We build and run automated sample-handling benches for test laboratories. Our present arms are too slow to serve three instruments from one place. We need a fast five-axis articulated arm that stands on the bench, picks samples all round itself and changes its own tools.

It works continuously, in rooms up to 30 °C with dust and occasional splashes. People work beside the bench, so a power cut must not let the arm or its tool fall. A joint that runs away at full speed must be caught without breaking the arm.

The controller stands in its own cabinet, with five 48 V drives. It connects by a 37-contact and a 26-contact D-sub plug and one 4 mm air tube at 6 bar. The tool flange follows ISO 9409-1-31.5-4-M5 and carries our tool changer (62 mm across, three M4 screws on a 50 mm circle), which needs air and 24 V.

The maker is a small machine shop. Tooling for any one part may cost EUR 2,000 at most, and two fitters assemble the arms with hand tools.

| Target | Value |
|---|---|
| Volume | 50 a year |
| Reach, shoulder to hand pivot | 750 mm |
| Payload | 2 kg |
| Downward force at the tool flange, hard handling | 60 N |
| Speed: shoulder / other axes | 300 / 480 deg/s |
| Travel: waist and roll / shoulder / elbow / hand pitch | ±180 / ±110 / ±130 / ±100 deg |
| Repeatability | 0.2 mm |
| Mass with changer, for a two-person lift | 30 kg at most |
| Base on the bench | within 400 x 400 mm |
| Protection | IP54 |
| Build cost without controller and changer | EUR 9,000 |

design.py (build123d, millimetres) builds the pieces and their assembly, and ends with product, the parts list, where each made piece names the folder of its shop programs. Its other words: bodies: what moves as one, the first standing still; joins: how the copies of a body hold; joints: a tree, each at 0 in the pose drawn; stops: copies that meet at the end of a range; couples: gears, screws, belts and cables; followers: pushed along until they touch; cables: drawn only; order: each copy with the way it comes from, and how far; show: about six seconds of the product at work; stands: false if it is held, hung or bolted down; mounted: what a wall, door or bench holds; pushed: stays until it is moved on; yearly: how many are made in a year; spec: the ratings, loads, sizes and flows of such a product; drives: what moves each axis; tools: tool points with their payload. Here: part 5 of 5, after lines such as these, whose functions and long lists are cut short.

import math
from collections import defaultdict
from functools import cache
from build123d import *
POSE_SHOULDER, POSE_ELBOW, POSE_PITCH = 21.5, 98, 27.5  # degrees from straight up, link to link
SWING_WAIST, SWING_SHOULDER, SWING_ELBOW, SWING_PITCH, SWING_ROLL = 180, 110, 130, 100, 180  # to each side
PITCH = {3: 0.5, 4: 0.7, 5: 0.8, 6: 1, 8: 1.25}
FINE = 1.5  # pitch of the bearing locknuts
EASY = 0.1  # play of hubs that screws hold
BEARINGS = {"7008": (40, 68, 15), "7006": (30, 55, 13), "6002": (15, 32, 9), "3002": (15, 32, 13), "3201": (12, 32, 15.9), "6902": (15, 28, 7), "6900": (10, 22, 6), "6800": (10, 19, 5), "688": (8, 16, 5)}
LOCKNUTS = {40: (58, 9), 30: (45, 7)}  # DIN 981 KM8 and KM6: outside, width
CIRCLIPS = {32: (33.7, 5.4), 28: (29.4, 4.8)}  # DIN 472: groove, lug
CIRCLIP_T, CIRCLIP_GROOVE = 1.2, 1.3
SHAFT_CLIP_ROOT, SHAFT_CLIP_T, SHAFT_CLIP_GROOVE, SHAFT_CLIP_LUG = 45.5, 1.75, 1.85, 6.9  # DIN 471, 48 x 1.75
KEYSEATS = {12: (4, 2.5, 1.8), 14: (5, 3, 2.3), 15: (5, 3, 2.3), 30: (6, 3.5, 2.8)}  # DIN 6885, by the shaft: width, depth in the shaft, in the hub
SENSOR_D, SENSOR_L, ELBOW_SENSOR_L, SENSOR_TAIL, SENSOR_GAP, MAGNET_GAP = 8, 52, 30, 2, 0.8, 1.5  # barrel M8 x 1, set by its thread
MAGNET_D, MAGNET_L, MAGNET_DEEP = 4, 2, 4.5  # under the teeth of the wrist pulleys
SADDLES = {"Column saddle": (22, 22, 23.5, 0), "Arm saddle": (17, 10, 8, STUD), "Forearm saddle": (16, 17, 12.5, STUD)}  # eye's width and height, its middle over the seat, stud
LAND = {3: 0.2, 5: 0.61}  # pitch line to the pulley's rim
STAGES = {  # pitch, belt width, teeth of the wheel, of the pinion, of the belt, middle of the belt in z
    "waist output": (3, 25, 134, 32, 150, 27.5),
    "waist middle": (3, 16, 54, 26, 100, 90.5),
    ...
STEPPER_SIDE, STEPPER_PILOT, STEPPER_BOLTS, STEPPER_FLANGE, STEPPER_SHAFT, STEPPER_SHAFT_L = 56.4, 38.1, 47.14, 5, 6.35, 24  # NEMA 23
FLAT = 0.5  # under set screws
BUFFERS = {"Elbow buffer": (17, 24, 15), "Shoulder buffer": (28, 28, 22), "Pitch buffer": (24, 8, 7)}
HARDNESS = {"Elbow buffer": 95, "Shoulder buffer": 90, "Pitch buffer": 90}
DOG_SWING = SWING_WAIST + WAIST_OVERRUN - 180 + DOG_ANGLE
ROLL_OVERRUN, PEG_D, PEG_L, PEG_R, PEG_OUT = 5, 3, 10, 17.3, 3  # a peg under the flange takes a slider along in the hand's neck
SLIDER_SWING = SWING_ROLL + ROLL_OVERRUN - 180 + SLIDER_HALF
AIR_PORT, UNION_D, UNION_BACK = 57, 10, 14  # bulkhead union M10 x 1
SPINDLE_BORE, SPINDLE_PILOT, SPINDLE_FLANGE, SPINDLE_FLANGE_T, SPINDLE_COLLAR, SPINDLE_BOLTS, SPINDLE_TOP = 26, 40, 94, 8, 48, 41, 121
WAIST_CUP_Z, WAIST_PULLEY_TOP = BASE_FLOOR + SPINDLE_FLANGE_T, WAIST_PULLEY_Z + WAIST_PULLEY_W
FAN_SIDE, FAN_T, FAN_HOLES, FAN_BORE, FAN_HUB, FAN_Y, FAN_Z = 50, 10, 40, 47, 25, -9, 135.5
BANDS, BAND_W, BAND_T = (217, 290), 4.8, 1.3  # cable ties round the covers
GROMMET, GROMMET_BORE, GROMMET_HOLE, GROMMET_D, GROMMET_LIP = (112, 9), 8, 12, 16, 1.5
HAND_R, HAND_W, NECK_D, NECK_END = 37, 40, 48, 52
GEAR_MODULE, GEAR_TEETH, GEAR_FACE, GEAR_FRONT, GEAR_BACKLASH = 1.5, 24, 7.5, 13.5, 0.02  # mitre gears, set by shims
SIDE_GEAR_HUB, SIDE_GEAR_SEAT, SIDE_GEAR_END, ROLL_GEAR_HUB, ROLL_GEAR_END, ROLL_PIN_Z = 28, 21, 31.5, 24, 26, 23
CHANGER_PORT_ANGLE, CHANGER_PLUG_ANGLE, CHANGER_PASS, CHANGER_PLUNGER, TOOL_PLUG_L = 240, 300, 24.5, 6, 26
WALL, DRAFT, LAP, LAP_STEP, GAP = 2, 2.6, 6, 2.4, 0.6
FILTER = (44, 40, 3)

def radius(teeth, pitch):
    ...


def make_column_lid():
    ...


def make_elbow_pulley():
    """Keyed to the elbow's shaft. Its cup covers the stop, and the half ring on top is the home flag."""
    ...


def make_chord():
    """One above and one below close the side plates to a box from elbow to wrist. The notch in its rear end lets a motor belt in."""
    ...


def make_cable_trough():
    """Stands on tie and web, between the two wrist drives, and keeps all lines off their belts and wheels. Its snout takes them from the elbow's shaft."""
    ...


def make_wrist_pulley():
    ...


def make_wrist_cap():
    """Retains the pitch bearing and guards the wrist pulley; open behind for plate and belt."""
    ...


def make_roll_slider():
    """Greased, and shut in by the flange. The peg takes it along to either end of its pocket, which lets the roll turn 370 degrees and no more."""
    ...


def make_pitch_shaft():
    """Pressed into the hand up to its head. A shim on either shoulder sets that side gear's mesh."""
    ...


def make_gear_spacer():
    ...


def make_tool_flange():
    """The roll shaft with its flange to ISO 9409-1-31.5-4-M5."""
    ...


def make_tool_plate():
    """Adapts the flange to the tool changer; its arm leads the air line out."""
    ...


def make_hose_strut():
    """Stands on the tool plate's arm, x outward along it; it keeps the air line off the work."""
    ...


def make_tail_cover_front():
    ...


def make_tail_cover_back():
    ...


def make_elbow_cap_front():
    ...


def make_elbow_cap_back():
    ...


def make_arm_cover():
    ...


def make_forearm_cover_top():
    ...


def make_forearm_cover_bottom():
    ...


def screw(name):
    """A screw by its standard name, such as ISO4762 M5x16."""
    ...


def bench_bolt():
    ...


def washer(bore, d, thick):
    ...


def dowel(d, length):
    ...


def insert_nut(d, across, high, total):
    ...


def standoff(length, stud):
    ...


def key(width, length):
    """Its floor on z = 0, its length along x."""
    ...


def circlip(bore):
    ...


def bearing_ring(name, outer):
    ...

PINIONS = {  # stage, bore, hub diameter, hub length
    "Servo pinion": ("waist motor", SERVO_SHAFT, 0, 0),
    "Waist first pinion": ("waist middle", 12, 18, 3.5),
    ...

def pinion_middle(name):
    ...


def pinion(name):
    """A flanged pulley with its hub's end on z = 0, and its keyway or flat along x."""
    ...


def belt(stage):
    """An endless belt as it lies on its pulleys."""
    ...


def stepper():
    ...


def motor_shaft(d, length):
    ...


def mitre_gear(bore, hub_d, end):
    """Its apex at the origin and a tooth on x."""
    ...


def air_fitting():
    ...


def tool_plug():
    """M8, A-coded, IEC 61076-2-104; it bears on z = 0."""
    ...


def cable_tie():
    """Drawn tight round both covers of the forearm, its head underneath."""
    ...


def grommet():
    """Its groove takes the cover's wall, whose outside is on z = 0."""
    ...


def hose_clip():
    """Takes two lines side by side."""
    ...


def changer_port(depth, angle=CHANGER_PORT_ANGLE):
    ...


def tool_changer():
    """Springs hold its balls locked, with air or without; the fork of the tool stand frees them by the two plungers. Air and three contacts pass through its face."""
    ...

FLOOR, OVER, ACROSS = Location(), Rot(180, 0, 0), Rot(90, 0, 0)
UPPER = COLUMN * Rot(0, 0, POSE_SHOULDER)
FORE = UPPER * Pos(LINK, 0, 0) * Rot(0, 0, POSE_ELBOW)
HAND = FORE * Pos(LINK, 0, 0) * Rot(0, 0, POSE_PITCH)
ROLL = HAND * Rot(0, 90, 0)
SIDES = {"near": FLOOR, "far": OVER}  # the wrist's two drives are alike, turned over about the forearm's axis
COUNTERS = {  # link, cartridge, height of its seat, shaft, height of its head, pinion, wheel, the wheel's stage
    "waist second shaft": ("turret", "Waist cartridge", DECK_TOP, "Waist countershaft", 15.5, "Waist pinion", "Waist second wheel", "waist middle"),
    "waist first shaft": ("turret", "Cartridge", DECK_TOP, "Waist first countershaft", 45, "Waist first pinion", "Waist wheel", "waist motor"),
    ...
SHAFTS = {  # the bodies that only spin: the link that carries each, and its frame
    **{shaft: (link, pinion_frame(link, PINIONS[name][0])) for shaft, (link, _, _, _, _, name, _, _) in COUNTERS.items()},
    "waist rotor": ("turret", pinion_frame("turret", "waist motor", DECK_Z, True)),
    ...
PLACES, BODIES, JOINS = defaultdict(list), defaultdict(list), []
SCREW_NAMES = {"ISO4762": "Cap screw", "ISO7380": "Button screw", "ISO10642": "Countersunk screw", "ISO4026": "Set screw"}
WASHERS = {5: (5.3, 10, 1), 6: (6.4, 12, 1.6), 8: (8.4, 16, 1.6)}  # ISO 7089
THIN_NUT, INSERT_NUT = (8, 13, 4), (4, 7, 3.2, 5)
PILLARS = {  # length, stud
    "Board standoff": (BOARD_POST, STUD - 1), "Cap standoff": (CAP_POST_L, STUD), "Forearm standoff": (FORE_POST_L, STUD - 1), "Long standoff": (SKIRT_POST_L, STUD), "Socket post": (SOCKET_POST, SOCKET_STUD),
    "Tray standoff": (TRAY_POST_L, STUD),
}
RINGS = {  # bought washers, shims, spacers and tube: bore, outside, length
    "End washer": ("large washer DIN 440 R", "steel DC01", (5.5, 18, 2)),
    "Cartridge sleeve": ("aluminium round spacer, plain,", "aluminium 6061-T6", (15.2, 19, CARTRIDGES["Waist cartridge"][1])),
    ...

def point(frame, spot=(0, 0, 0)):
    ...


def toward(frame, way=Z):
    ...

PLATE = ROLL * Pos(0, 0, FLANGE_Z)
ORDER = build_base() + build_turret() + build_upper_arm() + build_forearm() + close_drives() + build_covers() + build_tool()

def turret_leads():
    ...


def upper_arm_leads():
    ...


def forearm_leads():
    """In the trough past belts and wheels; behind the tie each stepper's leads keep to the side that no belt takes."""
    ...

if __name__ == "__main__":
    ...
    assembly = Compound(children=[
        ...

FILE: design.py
        *[at * washer(*RINGS["Roll sleeve"][2]) for at in PLACES["Roll sleeve"]],  # Roll sleeve
        *[at * circlip(28) for at in PLACES["Circlip 28"]],  # Circlip 28
        *[at * make_tool_flange() for at in PLACES["Tool flange"]],  # Tool flange
        *[at * dowel(PEG_D, PEG_L) for at in PLACES["Roll peg"]],  # Roll peg
        *[at * make_roll_slider() for at in PLACES["Roll slider"]],  # Roll slider
        *[at * dowel(3, ROLL_GEAR_HUB) for at in PLACES["Spring pin"]],  # Spring pin
        *[at * make_pitch_shaft() for at in PLACES["Pitch shaft"]],  # Pitch shaft
        *[at * washer(*RINGS["Mesh shim"][2]) for at in PLACES["Mesh shim"]],  # Mesh shim
        *[at * mitre_gear(BEARINGS["6800"][1], SIDE_GEAR_HUB - EASY, SIDE_GEAR_END) for at in PLACES["Side gear"]],  # Side gear
        *[at * make_wrist_pulley() for at in PLACES["Wrist pulley"]],  # Wrist pulley
        *[at * dowel(MAGNET_D, MAGNET_L) for at in PLACES["Magnet"]],  # Magnet
        *[at * bearing_ring("6800", False) for at in PLACES["Bearing 6800 inner ring"]],  # Bearing 6800 inner ring
        *[at * bearing_ring("6800", True) for at in PLACES["Bearing 6800 outer ring"]],  # Bearing 6800 outer ring
        *[at * make_gear_spacer() for at in PLACES["Gear spacer"]],  # Gear spacer
        *[at * washer(*RINGS["Pitch shim"][2]) for at in PLACES["Pitch shim"]],  # Pitch shim
        *[at * belt("wrist motor") for at in PLACES["Wrist motor belt"]],  # Wrist motor belt
        *[at * belt("wrist output") for at in PLACES["Wrist output belt"]],  # Wrist output belt
        *[at * stepper() for at in PLACES["Stepper"]],  # Stepper
        *[at * motor_shaft(STEPPER_SHAFT, STEPPER_SHAFT_L) for at in PLACES["Stepper shaft"]],  # Stepper shaft
        *[at * pinion("Stepper pinion") for at in PLACES["Stepper pinion"]],  # Stepper pinion
        *[at * bearing_ring("6900", False) for at in PLACES["Bearing 6900 inner ring"]],  # Bearing 6900 inner ring
        *[at * bearing_ring("6900", True) for at in PLACES["Bearing 6900 outer ring"]],  # Bearing 6900 outer ring
        *[at * washer(*RINGS["Stepper spacer"][2]) for at in PLACES["Stepper spacer"]],  # Stepper spacer
        *[at * insert_nut(*INSERT_NUT) for at in PLACES["Nut M4"]],  # Nut M4
        *[at * make_wrist_cap() for at in PLACES["Wrist cap"]],  # Wrist cap
        *[at * standoff(*PILLARS["Forearm standoff"]) for at in PLACES["Forearm standoff"]],  # Forearm standoff
        *[at * make_elbow_pulley() for at in PLACES["Elbow pulley"]],  # Elbow pulley
        *[at * make_chord() for at in PLACES["Chord"]],  # Chord
        *[at * make_cable_trough() for at in PLACES["Cable trough"]],  # Cable trough
        *[at * belt("elbow output") for at in PLACES["Elbow output belt"]],  # Elbow output belt
        *[at * make_column_lid() for at in PLACES["Column lid"]],  # Column lid
        *[at * make_forearm_cover_top() for at in PLACES["Forearm cover top"]],  # Forearm cover top
        *[at * make_forearm_cover_bottom() for at in PLACES["Forearm cover bottom"]],  # Forearm cover bottom
        *[at * hose_clip() for at in PLACES["Hose clip"]],  # Hose clip
        *[at * grommet() for at in PLACES["Grommet"]],  # Grommet
        *[at * cable_tie() for at in PLACES["Cable tie"]],  # Cable tie
        *[at * make_arm_cover() for at in PLACES["Arm cover"]],  # Arm cover
        *[at * make_tail_cover_front() for at in PLACES["Tail cover front"]],  # Tail cover front
        *[at * make_elbow_cap_front() for at in PLACES["Elbow cap front"]],  # Elbow cap front
        *[at * make_tail_cover_back() for at in PLACES["Tail cover back"]],  # Tail cover back
        *[at * make_elbow_cap_back() for at in PLACES["Elbow cap back"]],  # Elbow cap back
        *[at * make_tool_plate() for at in PLACES["Tool plate"]],  # Tool plate
        *[at * make_hose_strut() for at in PLACES["Hose strut"]],  # Hose strut
        *[at * tool_changer() for at in PLACES["Tool changer"]],  # Tool changer
        *[at * air_fitting() for at in PLACES["Air fitting"]],  # Air fitting
        *[at * tool_plug() for at in PLACES["Tool plug"]],  # Tool plug
        *[at * screw("ISO7380 M3x5") for at in PLACES["Button screw M3x5"]],  # Button screw M3x5
        *[at * screw("ISO7380 M3x6") for at in PLACES["Button screw M3x6"]],  # Button screw M3x6
        *[at * screw("ISO7380 M3x8") for at in PLACES["Button screw M3x8"]],  # Button screw M3x8
        *[at * screw("ISO7380 M3x10") for at in PLACES["Button screw M3x10"]],  # Button screw M3x10
        *[at * screw("ISO7380 M3x16") for at in PLACES["Button screw M3x16"]],  # Button screw M3x16
        *[at * screw("ISO7380 M4x16") for at in PLACES["Button screw M4x16"]],  # Button screw M4x16
        *[at * screw("ISO7380 M4x45") for at in PLACES["Button screw M4x45"]],  # Button screw M4x45
        *[at * screw("ISO7380 M5x12") for at in PLACES["Button screw M5x12"]],  # Button screw M5x12
        *[at * screw("ISO4762 M4x10") for at in PLACES["Cap screw M4x10"]],  # Cap screw M4x10
        *[at * screw("ISO4762 M4x25") for at in PLACES["Cap screw M4x25"]],  # Cap screw M4x25
        *[at * screw("ISO4762 M5x12") for at in PLACES["Cap screw M5x12"]],  # Cap screw M5x12
        *[at * screw("ISO4762 M5x14") for at in PLACES["Cap screw M5x14"]],  # Cap screw M5x14
        *[at * screw("ISO4762 M5x16") for at in PLACES["Cap screw M5x16"]],  # Cap screw M5x16
        *[at * screw("ISO4762 M5x20") for at in PLACES["Cap screw M5x20"]],  # Cap screw M5x20
        *[at * screw("ISO4762 M5x25") for at in PLACES["Cap screw M5x25"]],  # Cap screw M5x25
        *[at * screw("ISO4762 M6x20") for at in PLACES["Cap screw M6x20"]],  # Cap screw M6x20
        *[at * screw("ISO4762 M6x35") for at in PLACES["Cap screw M6x35"]],  # Cap screw M6x35
        *[at * bench_bolt() for at in PLACES["Bench bolt"]],  # Bench bolt
        *[at * screw("ISO10642 M3x6") for at in PLACES["Countersunk screw M3x6"]],  # Countersunk screw M3x6
        *[at * screw("ISO10642 M4x12") for at in PLACES["Countersunk screw M4x12"]],  # Countersunk screw M4x12
        *[at * screw("ISO10642 M4x16") for at in PLACES["Countersunk screw M4x16"]],  # Countersunk screw M4x16
        *[at * screw("ISO10642 M6x20") for at in PLACES["Countersunk screw M6x20"]],  # Countersunk screw M6x20
        *[at * key(4, 16) for at in PLACES["Key 4x16"]],  # Key 4x16
        *[at * key(4, 45) for at in PLACES["Key 4x45"]],  # Key 4x45
        *[at * key(5, 20) for at in PLACES["Key 5x20"]],  # Key 5x20
        *[at * key(5, 32) for at in PLACES["Key 5x32"]],  # Key 5x32
        *[at * key(5, 56) for at in PLACES["Key 5x56"]],  # Key 5x56
        *[at * key(6, 32) for at in PLACES["Key 6x32"]],  # Key 6x32
        *[at * dowel(4, 16) for at in PLACES["Dowel 4x16"]],  # Dowel 4x16
        *[at * dowel(5, 16) for at in PLACES["Dowel 5x16"]],  # Dowel 5x16
        *[at * dowel(5, 30) for at in PLACES["Dowel 5x30"]],  # Dowel 5x30
        *[at * dowel(6, 20) for at in PLACES["Dowel 6x20"]],  # Dowel 6x20
        *[at * screw("ISO4026 M3x4") for at in PLACES["Set screw M3x4"]],  # Set screw M3x4
        *[at * screw("ISO4026 M4x4") for at in PLACES["Set screw M4x4"]],  # Set screw M4x4
        *[at * screw("ISO4026 M4x12") for at in PLACES["Set screw M4x12"]],  # Set screw M4x12
        *[at * screw("ISO4026 M4x16") for at in PLACES["Set screw M4x16"]],  # Set screw M4x16
        *[at * washer(*WASHERS[5]) for at in PLACES["Washer M5"]],  # Washer M5
        *[at * washer(*WASHERS[6]) for at in PLACES["Washer M6"]],  # Washer M6
        *[at * washer(*WASHERS[8]) for at in PLACES["Washer M8"]],  # Washer M8
    ])

# ================================================================ product
ALU, STEEL, PLATE_STEEL, STAINLESS = "aluminium 6061-T6", "steel C45", "mild steel S235", "stainless steel 303"
MADE = {
    (ALU, "white paint"): ["Base plate", "Column", "Beam", "Side plate", "Hand", "Wrist cap"],
    (ALU, "aluminium"): [
        "Waist spindle", "Waist pulley", "Waist hub", "Waist spacer", "Waist inner spacer", "Deck", "Column foot", "Motor mount", "Cartridge", "Waist cartridge", "Shoulder cartridge", "Elbow cartridge", "Countershaft spacer",
        "Waist wheel", "Waist second wheel", "Shoulder first wheel", "Shoulder second wheel", "Elbow wheel", "Elbow second wheel", "Shoulder pulley", "Joint spacer", "Joint inner spacer", "Tail plate", "Elbow pulley", "Elbow stop",
        "Web", "Tie", "Wrist wheel", "Wrist pulley", "Gear spacer", "Roll spacer",
    ],
    (ALU, "black paint"): ["Tool plate", "Hose strut"],
    ("aluminium 7075-T6", "aluminium"): ["Stop ring", "Shoulder axle", "Elbow shaft"],
    ("aluminium 5052-H32", "white paint"): ["Column lid", "Wrist guard"],
    ("aluminium 5052-H32", "aluminium"): ["Sensor bracket", "Duct lid", "Chord"],
    ("alloy steel 42CrMo4", "blackened steel"): ["First countershaft", "Waist first countershaft", "Waist countershaft", "Shoulder countershaft", "Elbow countershaft"],
    (PLATE_STEEL, "zinc steel"): ["Motor plate", "Socket panel", "Striker"],
    (STAINLESS, "stainless steel"): ["Cross shaft", "Pitch shaft", "Tool flange", "Roll slider"],
    ("ABS", "white plastic"): ["Skirt", "Tail cover front", "Tail cover back", "Arm cover", "Elbow cap front", "Elbow cap back", "Forearm cover top", "Forearm cover bottom"],
    ("PA12", "grey plastic"): ["Cable tray", "Cable trough"],
    ("TPU", "black rubber"): ["Waist buffer"],
    ("FR4", "green plastic"): ["Junction board"],
}


def thread(male, d, start, end, pitch=None):
    return {"male": male, "d": d, "pitch": pitch or PITCH[d], "from": list(start), "to": list(end)}


def unit(name, material, finish, grams=None, *threads, **more):
    return {"bought": name, "material": material, "finish": finish, **({"grams": grams} if grams else {}), **({"threads": list(threads)} if threads else {}), **more}

def bought_pieces():
    pieces = {f"{word} {name.split()[-1]}": {"bought": f"{kind} {name.split()[-1]}", "finish": "stainless steel" if kind == "ISO7380" else "blackened steel"} for kind, word in SCREW_NAMES.items() for name in PLACES if name.startswith(word)}
    pieces |= {name: {"bought": f"ISO7089 {name.split()[-1]}"} for name in PLACES if name.startswith("Washer")}
    pieces |= {name: {"bought": f"ISO2338 {name.split()[-1]}"} for name in PLACES if name.startswith("Dowel")}
    pieces |= {"Sensor nut": {"bought": "ISO4035 M8x1"}, "Nut M4": {"bought": "ISO10511 M4"}, "Magnet": {"bought": f"MAGNET {MAGNET_D}x{MAGNET_L}"}}
    angular, double = "sealed angular contact ball bearing, universally matched with light preload,", "sealed double row angular contact ball bearing"
    kinds = {"7008": (angular, (70, 120)), "7006": (angular, (42, 74)), "3201": (double, (18, 32)), "3002": (double, (14, 26))}
    for size, sizes in BEARINGS.items():
        kind, grams = kinds.get(size, (None, (0, 0)))
        for ring, mass in zip(("inner", "outer"), grams):
            pieces[f"Bearing {size} {ring} ring"] = unit(f"{kind} {size}, " + " x ".join(map(str, sizes)), "bearing steel 100Cr6", "steel", mass) if kind else {"bought": f"BEARING {size}"}
    for stage, (pitch, width, _, _, teeth, _) in STAGES.items():
        name = f"timing belt AT{pitch}, {width} wide, endless, {pitch * teeth} long, {teeth} teeth, polyurethane with steel cords"
        pieces[f"{stage.capitalize()} belt"] = unit(name, "TPU", "black rubber", round(0.0007 * pitch * width * pitch * teeth), flexible=True)
    for name, (stage, bore, hub_d, hub) in PINIONS.items():
        (pitch, width, _, teeth), middle = STAGES[stage][:4], pinion_middle(name)
        threads = {
            "Servo pinion": [thread(False, 4, (LAND[pitch] - radius(teeth, pitch), 0, middle), (-bore / 2, 0, middle))],
            "Stepper pinion": [thread(False, 3, (hub_d / 2, 0, hub / 2), (bore / 2 - FLAT, 0, hub / 2))],
        }.get(name, [])
        text = f"flanged timing pulley AT{pitch}, {teeth} teeth without play, for a belt {width} wide, bored {bore} to order" + (", keyway P9" if bore in KEYSEATS else "")
        pieces[name] = unit(text, *((ALU, "aluminium") if bore >= 15 else (STEEL, "steel")), None, *threads)
    for name, (length, stud) in PILLARS.items():
        threads = thread(True, 3, (0, 0, 0), (0, 0, -stud)), thread(False, 3, (0, 0, length), (0, 0, length - min(7, length - 1)))
        pieces[name] = unit(f"threaded pillar M3, {length} long with a stud of {stud}, hexagon 5.5, brass", "brass C360", "brass", None, *threads)
    for name, d in (("KM8", 40), ("KM6", 30)):
        pieces[f"Locknut {name}"] = unit(f"bearing locknut DIN 981 {name}, M{d} x {FINE}", STEEL, "steel", None, thread(False, d, (0, 0, 0), (0, 0, LOCKNUTS[d][1]), FINE))
    for bore, (groove, _) in CIRCLIPS.items():
        pieces[f"Circlip {bore}"] = unit(f"bore circlip DIN 472 {bore} x {CIRCLIP_T}, groove {groove} x {CIRCLIP_GROOVE}", "spring steel", "blackened steel", flexible=True)
    for name, sizes in BUFFERS.items():
        pieces[name] = unit(f"buffer pad of polyurethane, {HARDNESS[name]} Shore A, " + " x ".join(map(str, sizes)), "polyurethane", "black rubber", round(0.0012 * math.prod(sizes), 1))
    for name, (width, height, _, stud) in SADDLES.items():
        threads = [thread(True, 3, (0, 0, 0), (0, 0, -stud))] if stud else []
        pieces[name] = unit(f"nylon wire saddle, eye {width} x {height}, " + ("stud M3" if stud else "self-adhesive"), "PA6", "white plastic", None, *threads)
    for name in [name for name in PLACES if name.startswith("Key")]:
        width, length = name.split()[-1].split("x")
        pieces[name] = unit(f"parallel key DIN6885 A {width} x {width} x {length}, steel C45, width ground to h6", STEEL, "steel")
    for name, (kind, material, sizes) in RINGS.items():
        pieces[name] = unit(f"{kind} " + " x ".join(f"{size:g}" for size in sizes), material, "white plastic" if material == "PTFE" else material.split()[0], 20 if material == "PTFE" else None)
    for name, text, grams in (
        ("Servo", "brushless servo motor 60 mm, 400 W, 48 V 10 A, 1.27 N m at 3000 rpm, keyed shaft, with winding thermistor and incremental encoder", (1050, 50)),
        ("Braked servo", "brushless servo motor 60 mm, 400 W, 48 V 10 A, 1.27 N m at 3000 rpm, keyed shaft, with winding thermistor, incremental encoder and 24 V power-off brake", (1420, 50)),
        ("Stepper", "NEMA stepper motor 23, 56 x 56, D shaft 6.35, 1.2 N m, 2.8 A, with incremental encoder", (710, 10)),
    ):
        pieces[name], pieces[f"{name} shaft"] = unit(text, "aluminium A380", "black paint", grams[0]), unit(text, STEEL, "steel", grams[1])
    gear = f"straight mitre gear, module {GEAR_MODULE}, {GEAR_TEETH} teeth, hardened, rebored"
    barrel, short_barrel = [thread(True, SENSOR_D, (0, 0, 0), (0, 0, length - SENSOR_TAIL), 1) for length in (SENSOR_L, ELBOW_SENSOR_L)]
    return pieces | {
        "Side gear": unit(f"{gear} {BEARINGS['6800'][1]}, hub with a flat", STEEL, "steel"),
        "Roll gear": unit(f"{gear} {BEARINGS['6902'][0]}", STEEL, "steel"),
        "Spring pin": unit(f"slotted spring pin ISO 8752 3 x {ROLL_GEAR_HUB}", "spring steel", "blackened steel"),
        "Shaft circlip": unit(f"shaft circlip DIN 471 {SPINDLE_COLLAR} x {SHAFT_CLIP_T}, groove {SHAFT_CLIP_ROOT} x {SHAFT_CLIP_GROOVE}", "spring steel", "blackened steel", flexible=True),
        "Home sensor": unit(f"inductive proximity sensor M8 x 1, {SENSOR_L} long, 2 mm on all metals, NPN, 10 to 30 V 10 mA", "stainless steel 304", "stainless steel", 14, barrel),
        "Elbow sensor": unit(f"inductive proximity sensor M8 x 1, {ELBOW_SENSOR_L} long, 2 mm on all metals, NPN, 10 to 30 V 10 mA", "stainless steel 304", "stainless steel", 9, short_barrel),
        "Wrist sensor": unit("magnetic proximity sensor M8 x 1, 52 long, NPN, 10 to 30 V 10 mA", "stainless steel 304", "stainless steel", 14, barrel),
        "Tool plug": unit("circular cable plug M8, A-coded, 4 contacts of 4 A, straight", "brass C360", "black plastic", 6, thread(True, 8, (0, 0, 0), (0, 0, -5), 1)),
        "Power coupling": unit("wire-to-wire plug and receptacle, latching, 3 mm pitch, 12 crimp contacts of 5 A", "PA6", "black plastic", 6),
        "Signal coupling": unit("wire-to-wire plug and receptacle, latching, 3 mm pitch, 8 crimp contacts of 5 A", "PA6", "black plastic", 4),
        "Tube union": unit("push-in straight union, 4 mm tube both sides, 10 bar", "PA6", "dark grey plastic", 4),
        "Fan": unit(f"axial fan {FAN_SIDE} x {FAN_SIDE} x {FAN_T}, 12 V 0.1 A, 18 m3/h, ball bearings", "PBT-GF30", "black plastic", 24),
        "Filter mat": unit("filter mat of open-cell foam, 20 ppi, " + " x ".join(map(str, FILTER)) + ", with an adhesive border", "foam", "dark grey plastic", 0.2),
        "Cable tie": unit(f"cable tie {BAND_W} x 370, nylon, 220 N", "PA6", "white plastic", 2, flexible=True),
        "Roll peg": unit(f"coiled spring pin, heavy duty, ISO 8748 {PEG_D} x {PEG_L}", "spring steel", "blackened steel"),
        "Bench bolt": unit("socket head bolt M8 x 35, class 12.9, drawn down to the bench's face", "alloy steel 42CrMo4", "blackened steel", 19),
        "Grommet": unit(f"rubber grommet, bore {GROMMET_BORE}, for a hole of {GROMMET_HOLE} in a wall of {WALL}", "rubber EPDM", "black rubber"),
        "Bulkhead union": unit("push-in bulkhead union M10 x 1, 4 mm tube both sides, 10 bar", "brass C360", "nickel", 12, thread(True, UNION_D, (0, 0, 0), (0, 0, 2 - UNION_BACK), 1)),
        "Motor socket": unit("D-sub panel socket, shell C, 37 turned contacts of 7.5 A, solder cups for 0.5 mm2", "steel DC01", "zinc steel", 24),
        "Signal socket": unit("D-sub panel socket, shell A, 26 contacts", "steel DC01", "zinc steel", 12),
        "Air fitting": unit("push-in pneumatic fitting M5, 4 mm tube, straight, 10 bar", "brass C360", "nickel", 6, thread(True, 5, (0, 0, 0), (0, 0, -4))),
        "Hose clip": unit("self-adhesive clip for two lines of 3 to 5 mm", "PA6", "dark grey plastic", 1),
        "Tool changer": unit(
            "tool changer, robot side, 62 mm, 5 kg, locked by springs and opened by its stand, with a self-closing air passage, three spring contacts of 2 A and a lock switch", ALU, "black paint", 190,
            thread(False, 5, changer_port(1.5), changer_port(8)), thread(False, 8, changer_port(1.5, CHANGER_PLUG_ANGLE), changer_port(8, CHANGER_PLUG_ANGLE), 1),
        ),
    }


def hinge(name, on, moves, frame, swing=None, pose=0):
    joint = {"name": name, "type": "hinge", "on": on, "moves": moves, "at": list(point(frame)), "axis": list(toward(frame))}
    return joint | ({"range": [-swing - pose, swing - pose]} if swing else {})


def belted(follows, drive, pinion_copy, wheel_copy, belt_copy):
    return {"follows": follows, "drive": drive, "between": [pinion_copy, wheel_copy], "belt": belt_copy}


def belt_train(joint, k):
    """From a main joint back to its servo, the kth."""
    second, first, name = f"{joint} second shaft", f"{joint} first shaft", joint.capitalize()
    (second_pinion, second_wheel), (first_pinion, first_wheel) = [[f"{piece}-1" for piece in COUNTERS[shaft][5:7]] for shaft in (second, first)]
    return [
        belted(second, joint, second_pinion, f"{name} pulley-1", f"{name} output belt-1"),
        belted(first, second, first_pinion, second_wheel, f"{name} middle belt-1"),
        belted(f"{joint} rotor", first, f"Servo pinion-{k}", first_wheel, f"{name} motor belt-1"),
    ]


product = {
    "name": "High-speed five-axis bench robot arm",
    "yearly": 50,
    "pieces": {name: {"folder": name.lower().replace(" ", "_"), "material": material, "finish": finish} for (material, finish), names in MADE.items() for name in names} | bought_pieces(),
    "bodies": dict(BODIES),
    "joins": JOINS,
    "joints": [
        # The ranges are the controller's. Past them waist, shoulder, elbow and pitch meet their buffers, and the roll its stop.
        hinge("waist", "base", "turret", FLOOR, SWING_WAIST),
        hinge("shoulder", "turret", "upper arm", UPPER, SWING_SHOULDER, POSE_SHOULDER),
        hinge("elbow", "upper arm", "forearm", FORE, SWING_ELBOW, POSE_ELBOW),
        hinge("pitch", "forearm", "hand", HAND, SWING_PITCH, POSE_PITCH),
        hinge("roll", "hand", "flange", ROLL, SWING_ROLL),
        hinge("stop ring", "base", "stop ring", Pos(0, 0, WAIST_CUP_Z), DOG_SWING),
        hinge("roll slider", "hand", "roll slider", ROLL * Pos(0, 0, NECK_END), SLIDER_SWING),
        *[hinge(shaft, link, shaft, frame) for shaft, (link, frame) in SHAFTS.items()],
    ],
    "followers": [
        {"joint": "stop ring", "between": ["Stop ring-1", "Striker-1"], "pushed": True},
        {"joint": "roll slider", "between": ["Roll slider-1", "Roll peg-1"], "pushed": True},
    ],
    "stops": [
        *[{"joint": "stop ring", "at": way * DOG_SWING, "between": ["Stop ring-1", f"Waist buffer-{k}"]} for k, way in ((1, 1), (2, -1))],
        *[{"joint": "roll slider", "at": way * SLIDER_SWING, "between": ["Roll slider-1", "Hand-1"]} for way in (1, -1)],
    ],
    "couples": [
        *[couple for k, joint in enumerate(("waist", "shoulder", "elbow"), 1) for couple in belt_train(joint, k)],
        *[couple for k, side in enumerate(SIDES, 1) for couple in (
            {"follows": f"{side} side gear", "drive": "roll", "ratio": -1, "between": [f"Side gear-{k}", "Roll gear-1"]},
            belted(f"{side} wrist countershaft", f"{side} side gear", f"Wrist pinion-{k}", f"Wrist pulley-{k}", f"Wrist output belt-{k}"),
            belted(f"{side} stepper rotor", f"{side} wrist countershaft", f"Stepper pinion-{k}", f"Wrist wheel-{k}", f"Wrist motor belt-{k}"),
        )],
    ],
    # Through 30.1, 51.3 and 30.2 to 1, each belt losing some 2.5%, the rated torques ask 0.86, 1.03 and 0.86 N m of the servos' 1.27, and the peaks 1.43, 1.68 and 1.43.
    # At those ratings the tail holds 48 W of losses. Its fan and walls carry off some 3.3 W/K, so its air stays within 15 K of the room's; the drives cut back at 100 C in a winding.
    "drives": [
        {"joint": "waist", "by": ["Servo-1", "Servo shaft-1"], "rated": 24, "peak": 40, "speed": 480},
        {"joint": "shoulder", "by": ["Braked servo-1", "Braked servo shaft-1"], "rated": 49, "peak": 80, "speed": 300, "brake": True},
        {"joint": "elbow", "by": ["Braked servo-2", "Braked servo shaft-2"], "rated": 24, "peak": 40, "speed": 480, "brake": True},
        {"joint": "pitch", "by": ["Stepper-1", "Stepper shaft-1"], "rated": 5, "peak": 7, "speed": 480, "with": "roll"},
        {"joint": "roll", "by": ["Stepper-2", "Stepper shaft-2"], "rated": 5, "peak": 7, "speed": 480, "with": "pitch"},
    ],
    "tools": [{"on": "Tool flange-1", "at": list(point(PLATE)), "payload_kg": 2}],
    # Mains fuse and earth, supplies, drives, stop circuit and air valve stand in the controller's case; its two leads and one tube plug into the base.
    # Every line that passes a joint is a braided sleeve round loose, finely stranded ETFE cores, each free to twist, and hangs with 5 of slack.
    # The lines are tied fast at the socket panel, the column's saddle, the couplings and the forearm's saddle, and slide in the other eyes and in the spindle's liner.
    # That leaves 290 or more to twist in at the waist, 350 at the shoulder and 450 at the elbow.
    # 48 V, up to 8.1 A a servo and 13.3 at peak: three servo drives -> motor socket -> one line each to waist (5 mm), shoulder and elbow motors (5.5 mm).
    # A phase is two cores of 0.5 mm2, 1.3 across, each soldered whole into a cup of its own and paired in the motor's plug: 4.1 A a core and contact, 6.6 at peak.
    # One more such core earths the motor's case, against interference only, as the 48 V is separated from the mains.
    # 48 V, 2.8 A a phase: two closed-loop microstep drives -> motor socket -> one 3.5 mm line each (four cores, 0.34 mm2) -> power coupling -> wrist steppers.
    # 24 V, 0.3 A to lift a brake, and half the voltage to keep it open: brake outputs -> motor socket -> a pair of 0.25 mm2 in the shoulder's and in the elbow's line.
    # 24 V, 1 A for the tool, its signal and the changer's lock switch: motor socket -> one 3 mm line of four cores -> power coupling -> tool plug -> the changer's contacts.
    # 12 V, 0.15 A a board and 0.1 A for the fan: signal socket -> one 4 mm trunk of eight cores to each junction board (turret, upper arm, and by the signal coupling the forearm).
    # A board gives 12 V to its home sensors and the fan and, from its regulator, 5 V, 60 mA to each encoder; their signals return in the trunk to the controller's inputs.
    # An encoder has two signal wires: A and B on a stepper, one serial pair for count, index, commutation and the winding's temperature on a servo.
    # A main joint's home flag covers half a turn, and so shows which way to search; zero is the encoder's first index past its edge.
    # The wrist homes by rolling slowly, at low current, until its encoders show the roll's stop; it turns back 185 degrees, and then finds both magnets.
    # The stop button on the teach pad has the drives brake to rest, and then cuts the 48 V and the brakes' 24 V (IEC 60204-1, category 1).
    # Relays that drop out with the 48 V short each motor's phases, a servo's through resistors: that brakes the waist and lets the hand sink slowly.
    # Air, 6 bar, runs in a 4 mm tube from the bulkhead union by the tube union to the changer, and through it to the tool. The lock needs none.
    # With the three couplings on the tray parted, the elbow's output belt comes off; no line passes through the loop of a motor or middle belt of the main axes.
    "cables": turret_leads() + upper_arm_leads() + forearm_leads(),
    "order": ORDER,
    "show": [
        {"move": {"waist": 40, "shoulder": 30, "elbow": -5, "pitch": 0}, "seconds": 1},
        {"move": {"shoulder": 42, "elbow": -12, "pitch": -5, "roll": 90}, "seconds": 0.6},
        {"move": {"shoulder": -10, "elbow": -50, "pitch": 40}, "seconds": 0.8},
        {"move": {"waist": -150, "roll": -100}, "seconds": 1.1},
        {"move": {"shoulder": 42, "elbow": -12, "pitch": -5}, "seconds": 0.8},
        {"move": {"waist": -70, "shoulder": -21, "elbow": -98, "pitch": -75}, "seconds": 1},
        {"move": {"waist": 0, "shoulder": 0, "elbow": 0, "pitch": 0, "roll": 0}, "seconds": 1},
    ],
    "stands": False,
    "mounted": ["Base plate-1", "Bench bolt-1", "Bench bolt-2"],
    "spec": {
        "grams": 22500 + 400,
        "volts": 48,
        "loads": [{"on": "Tool flange-1", "newtons": 60, "way": [0, 0, -1], "at": list(point(PLATE))}],  # the full payload at three times its weight
        "mates": [["Tool flange-1", "PCD 31.5"]],
    },
}
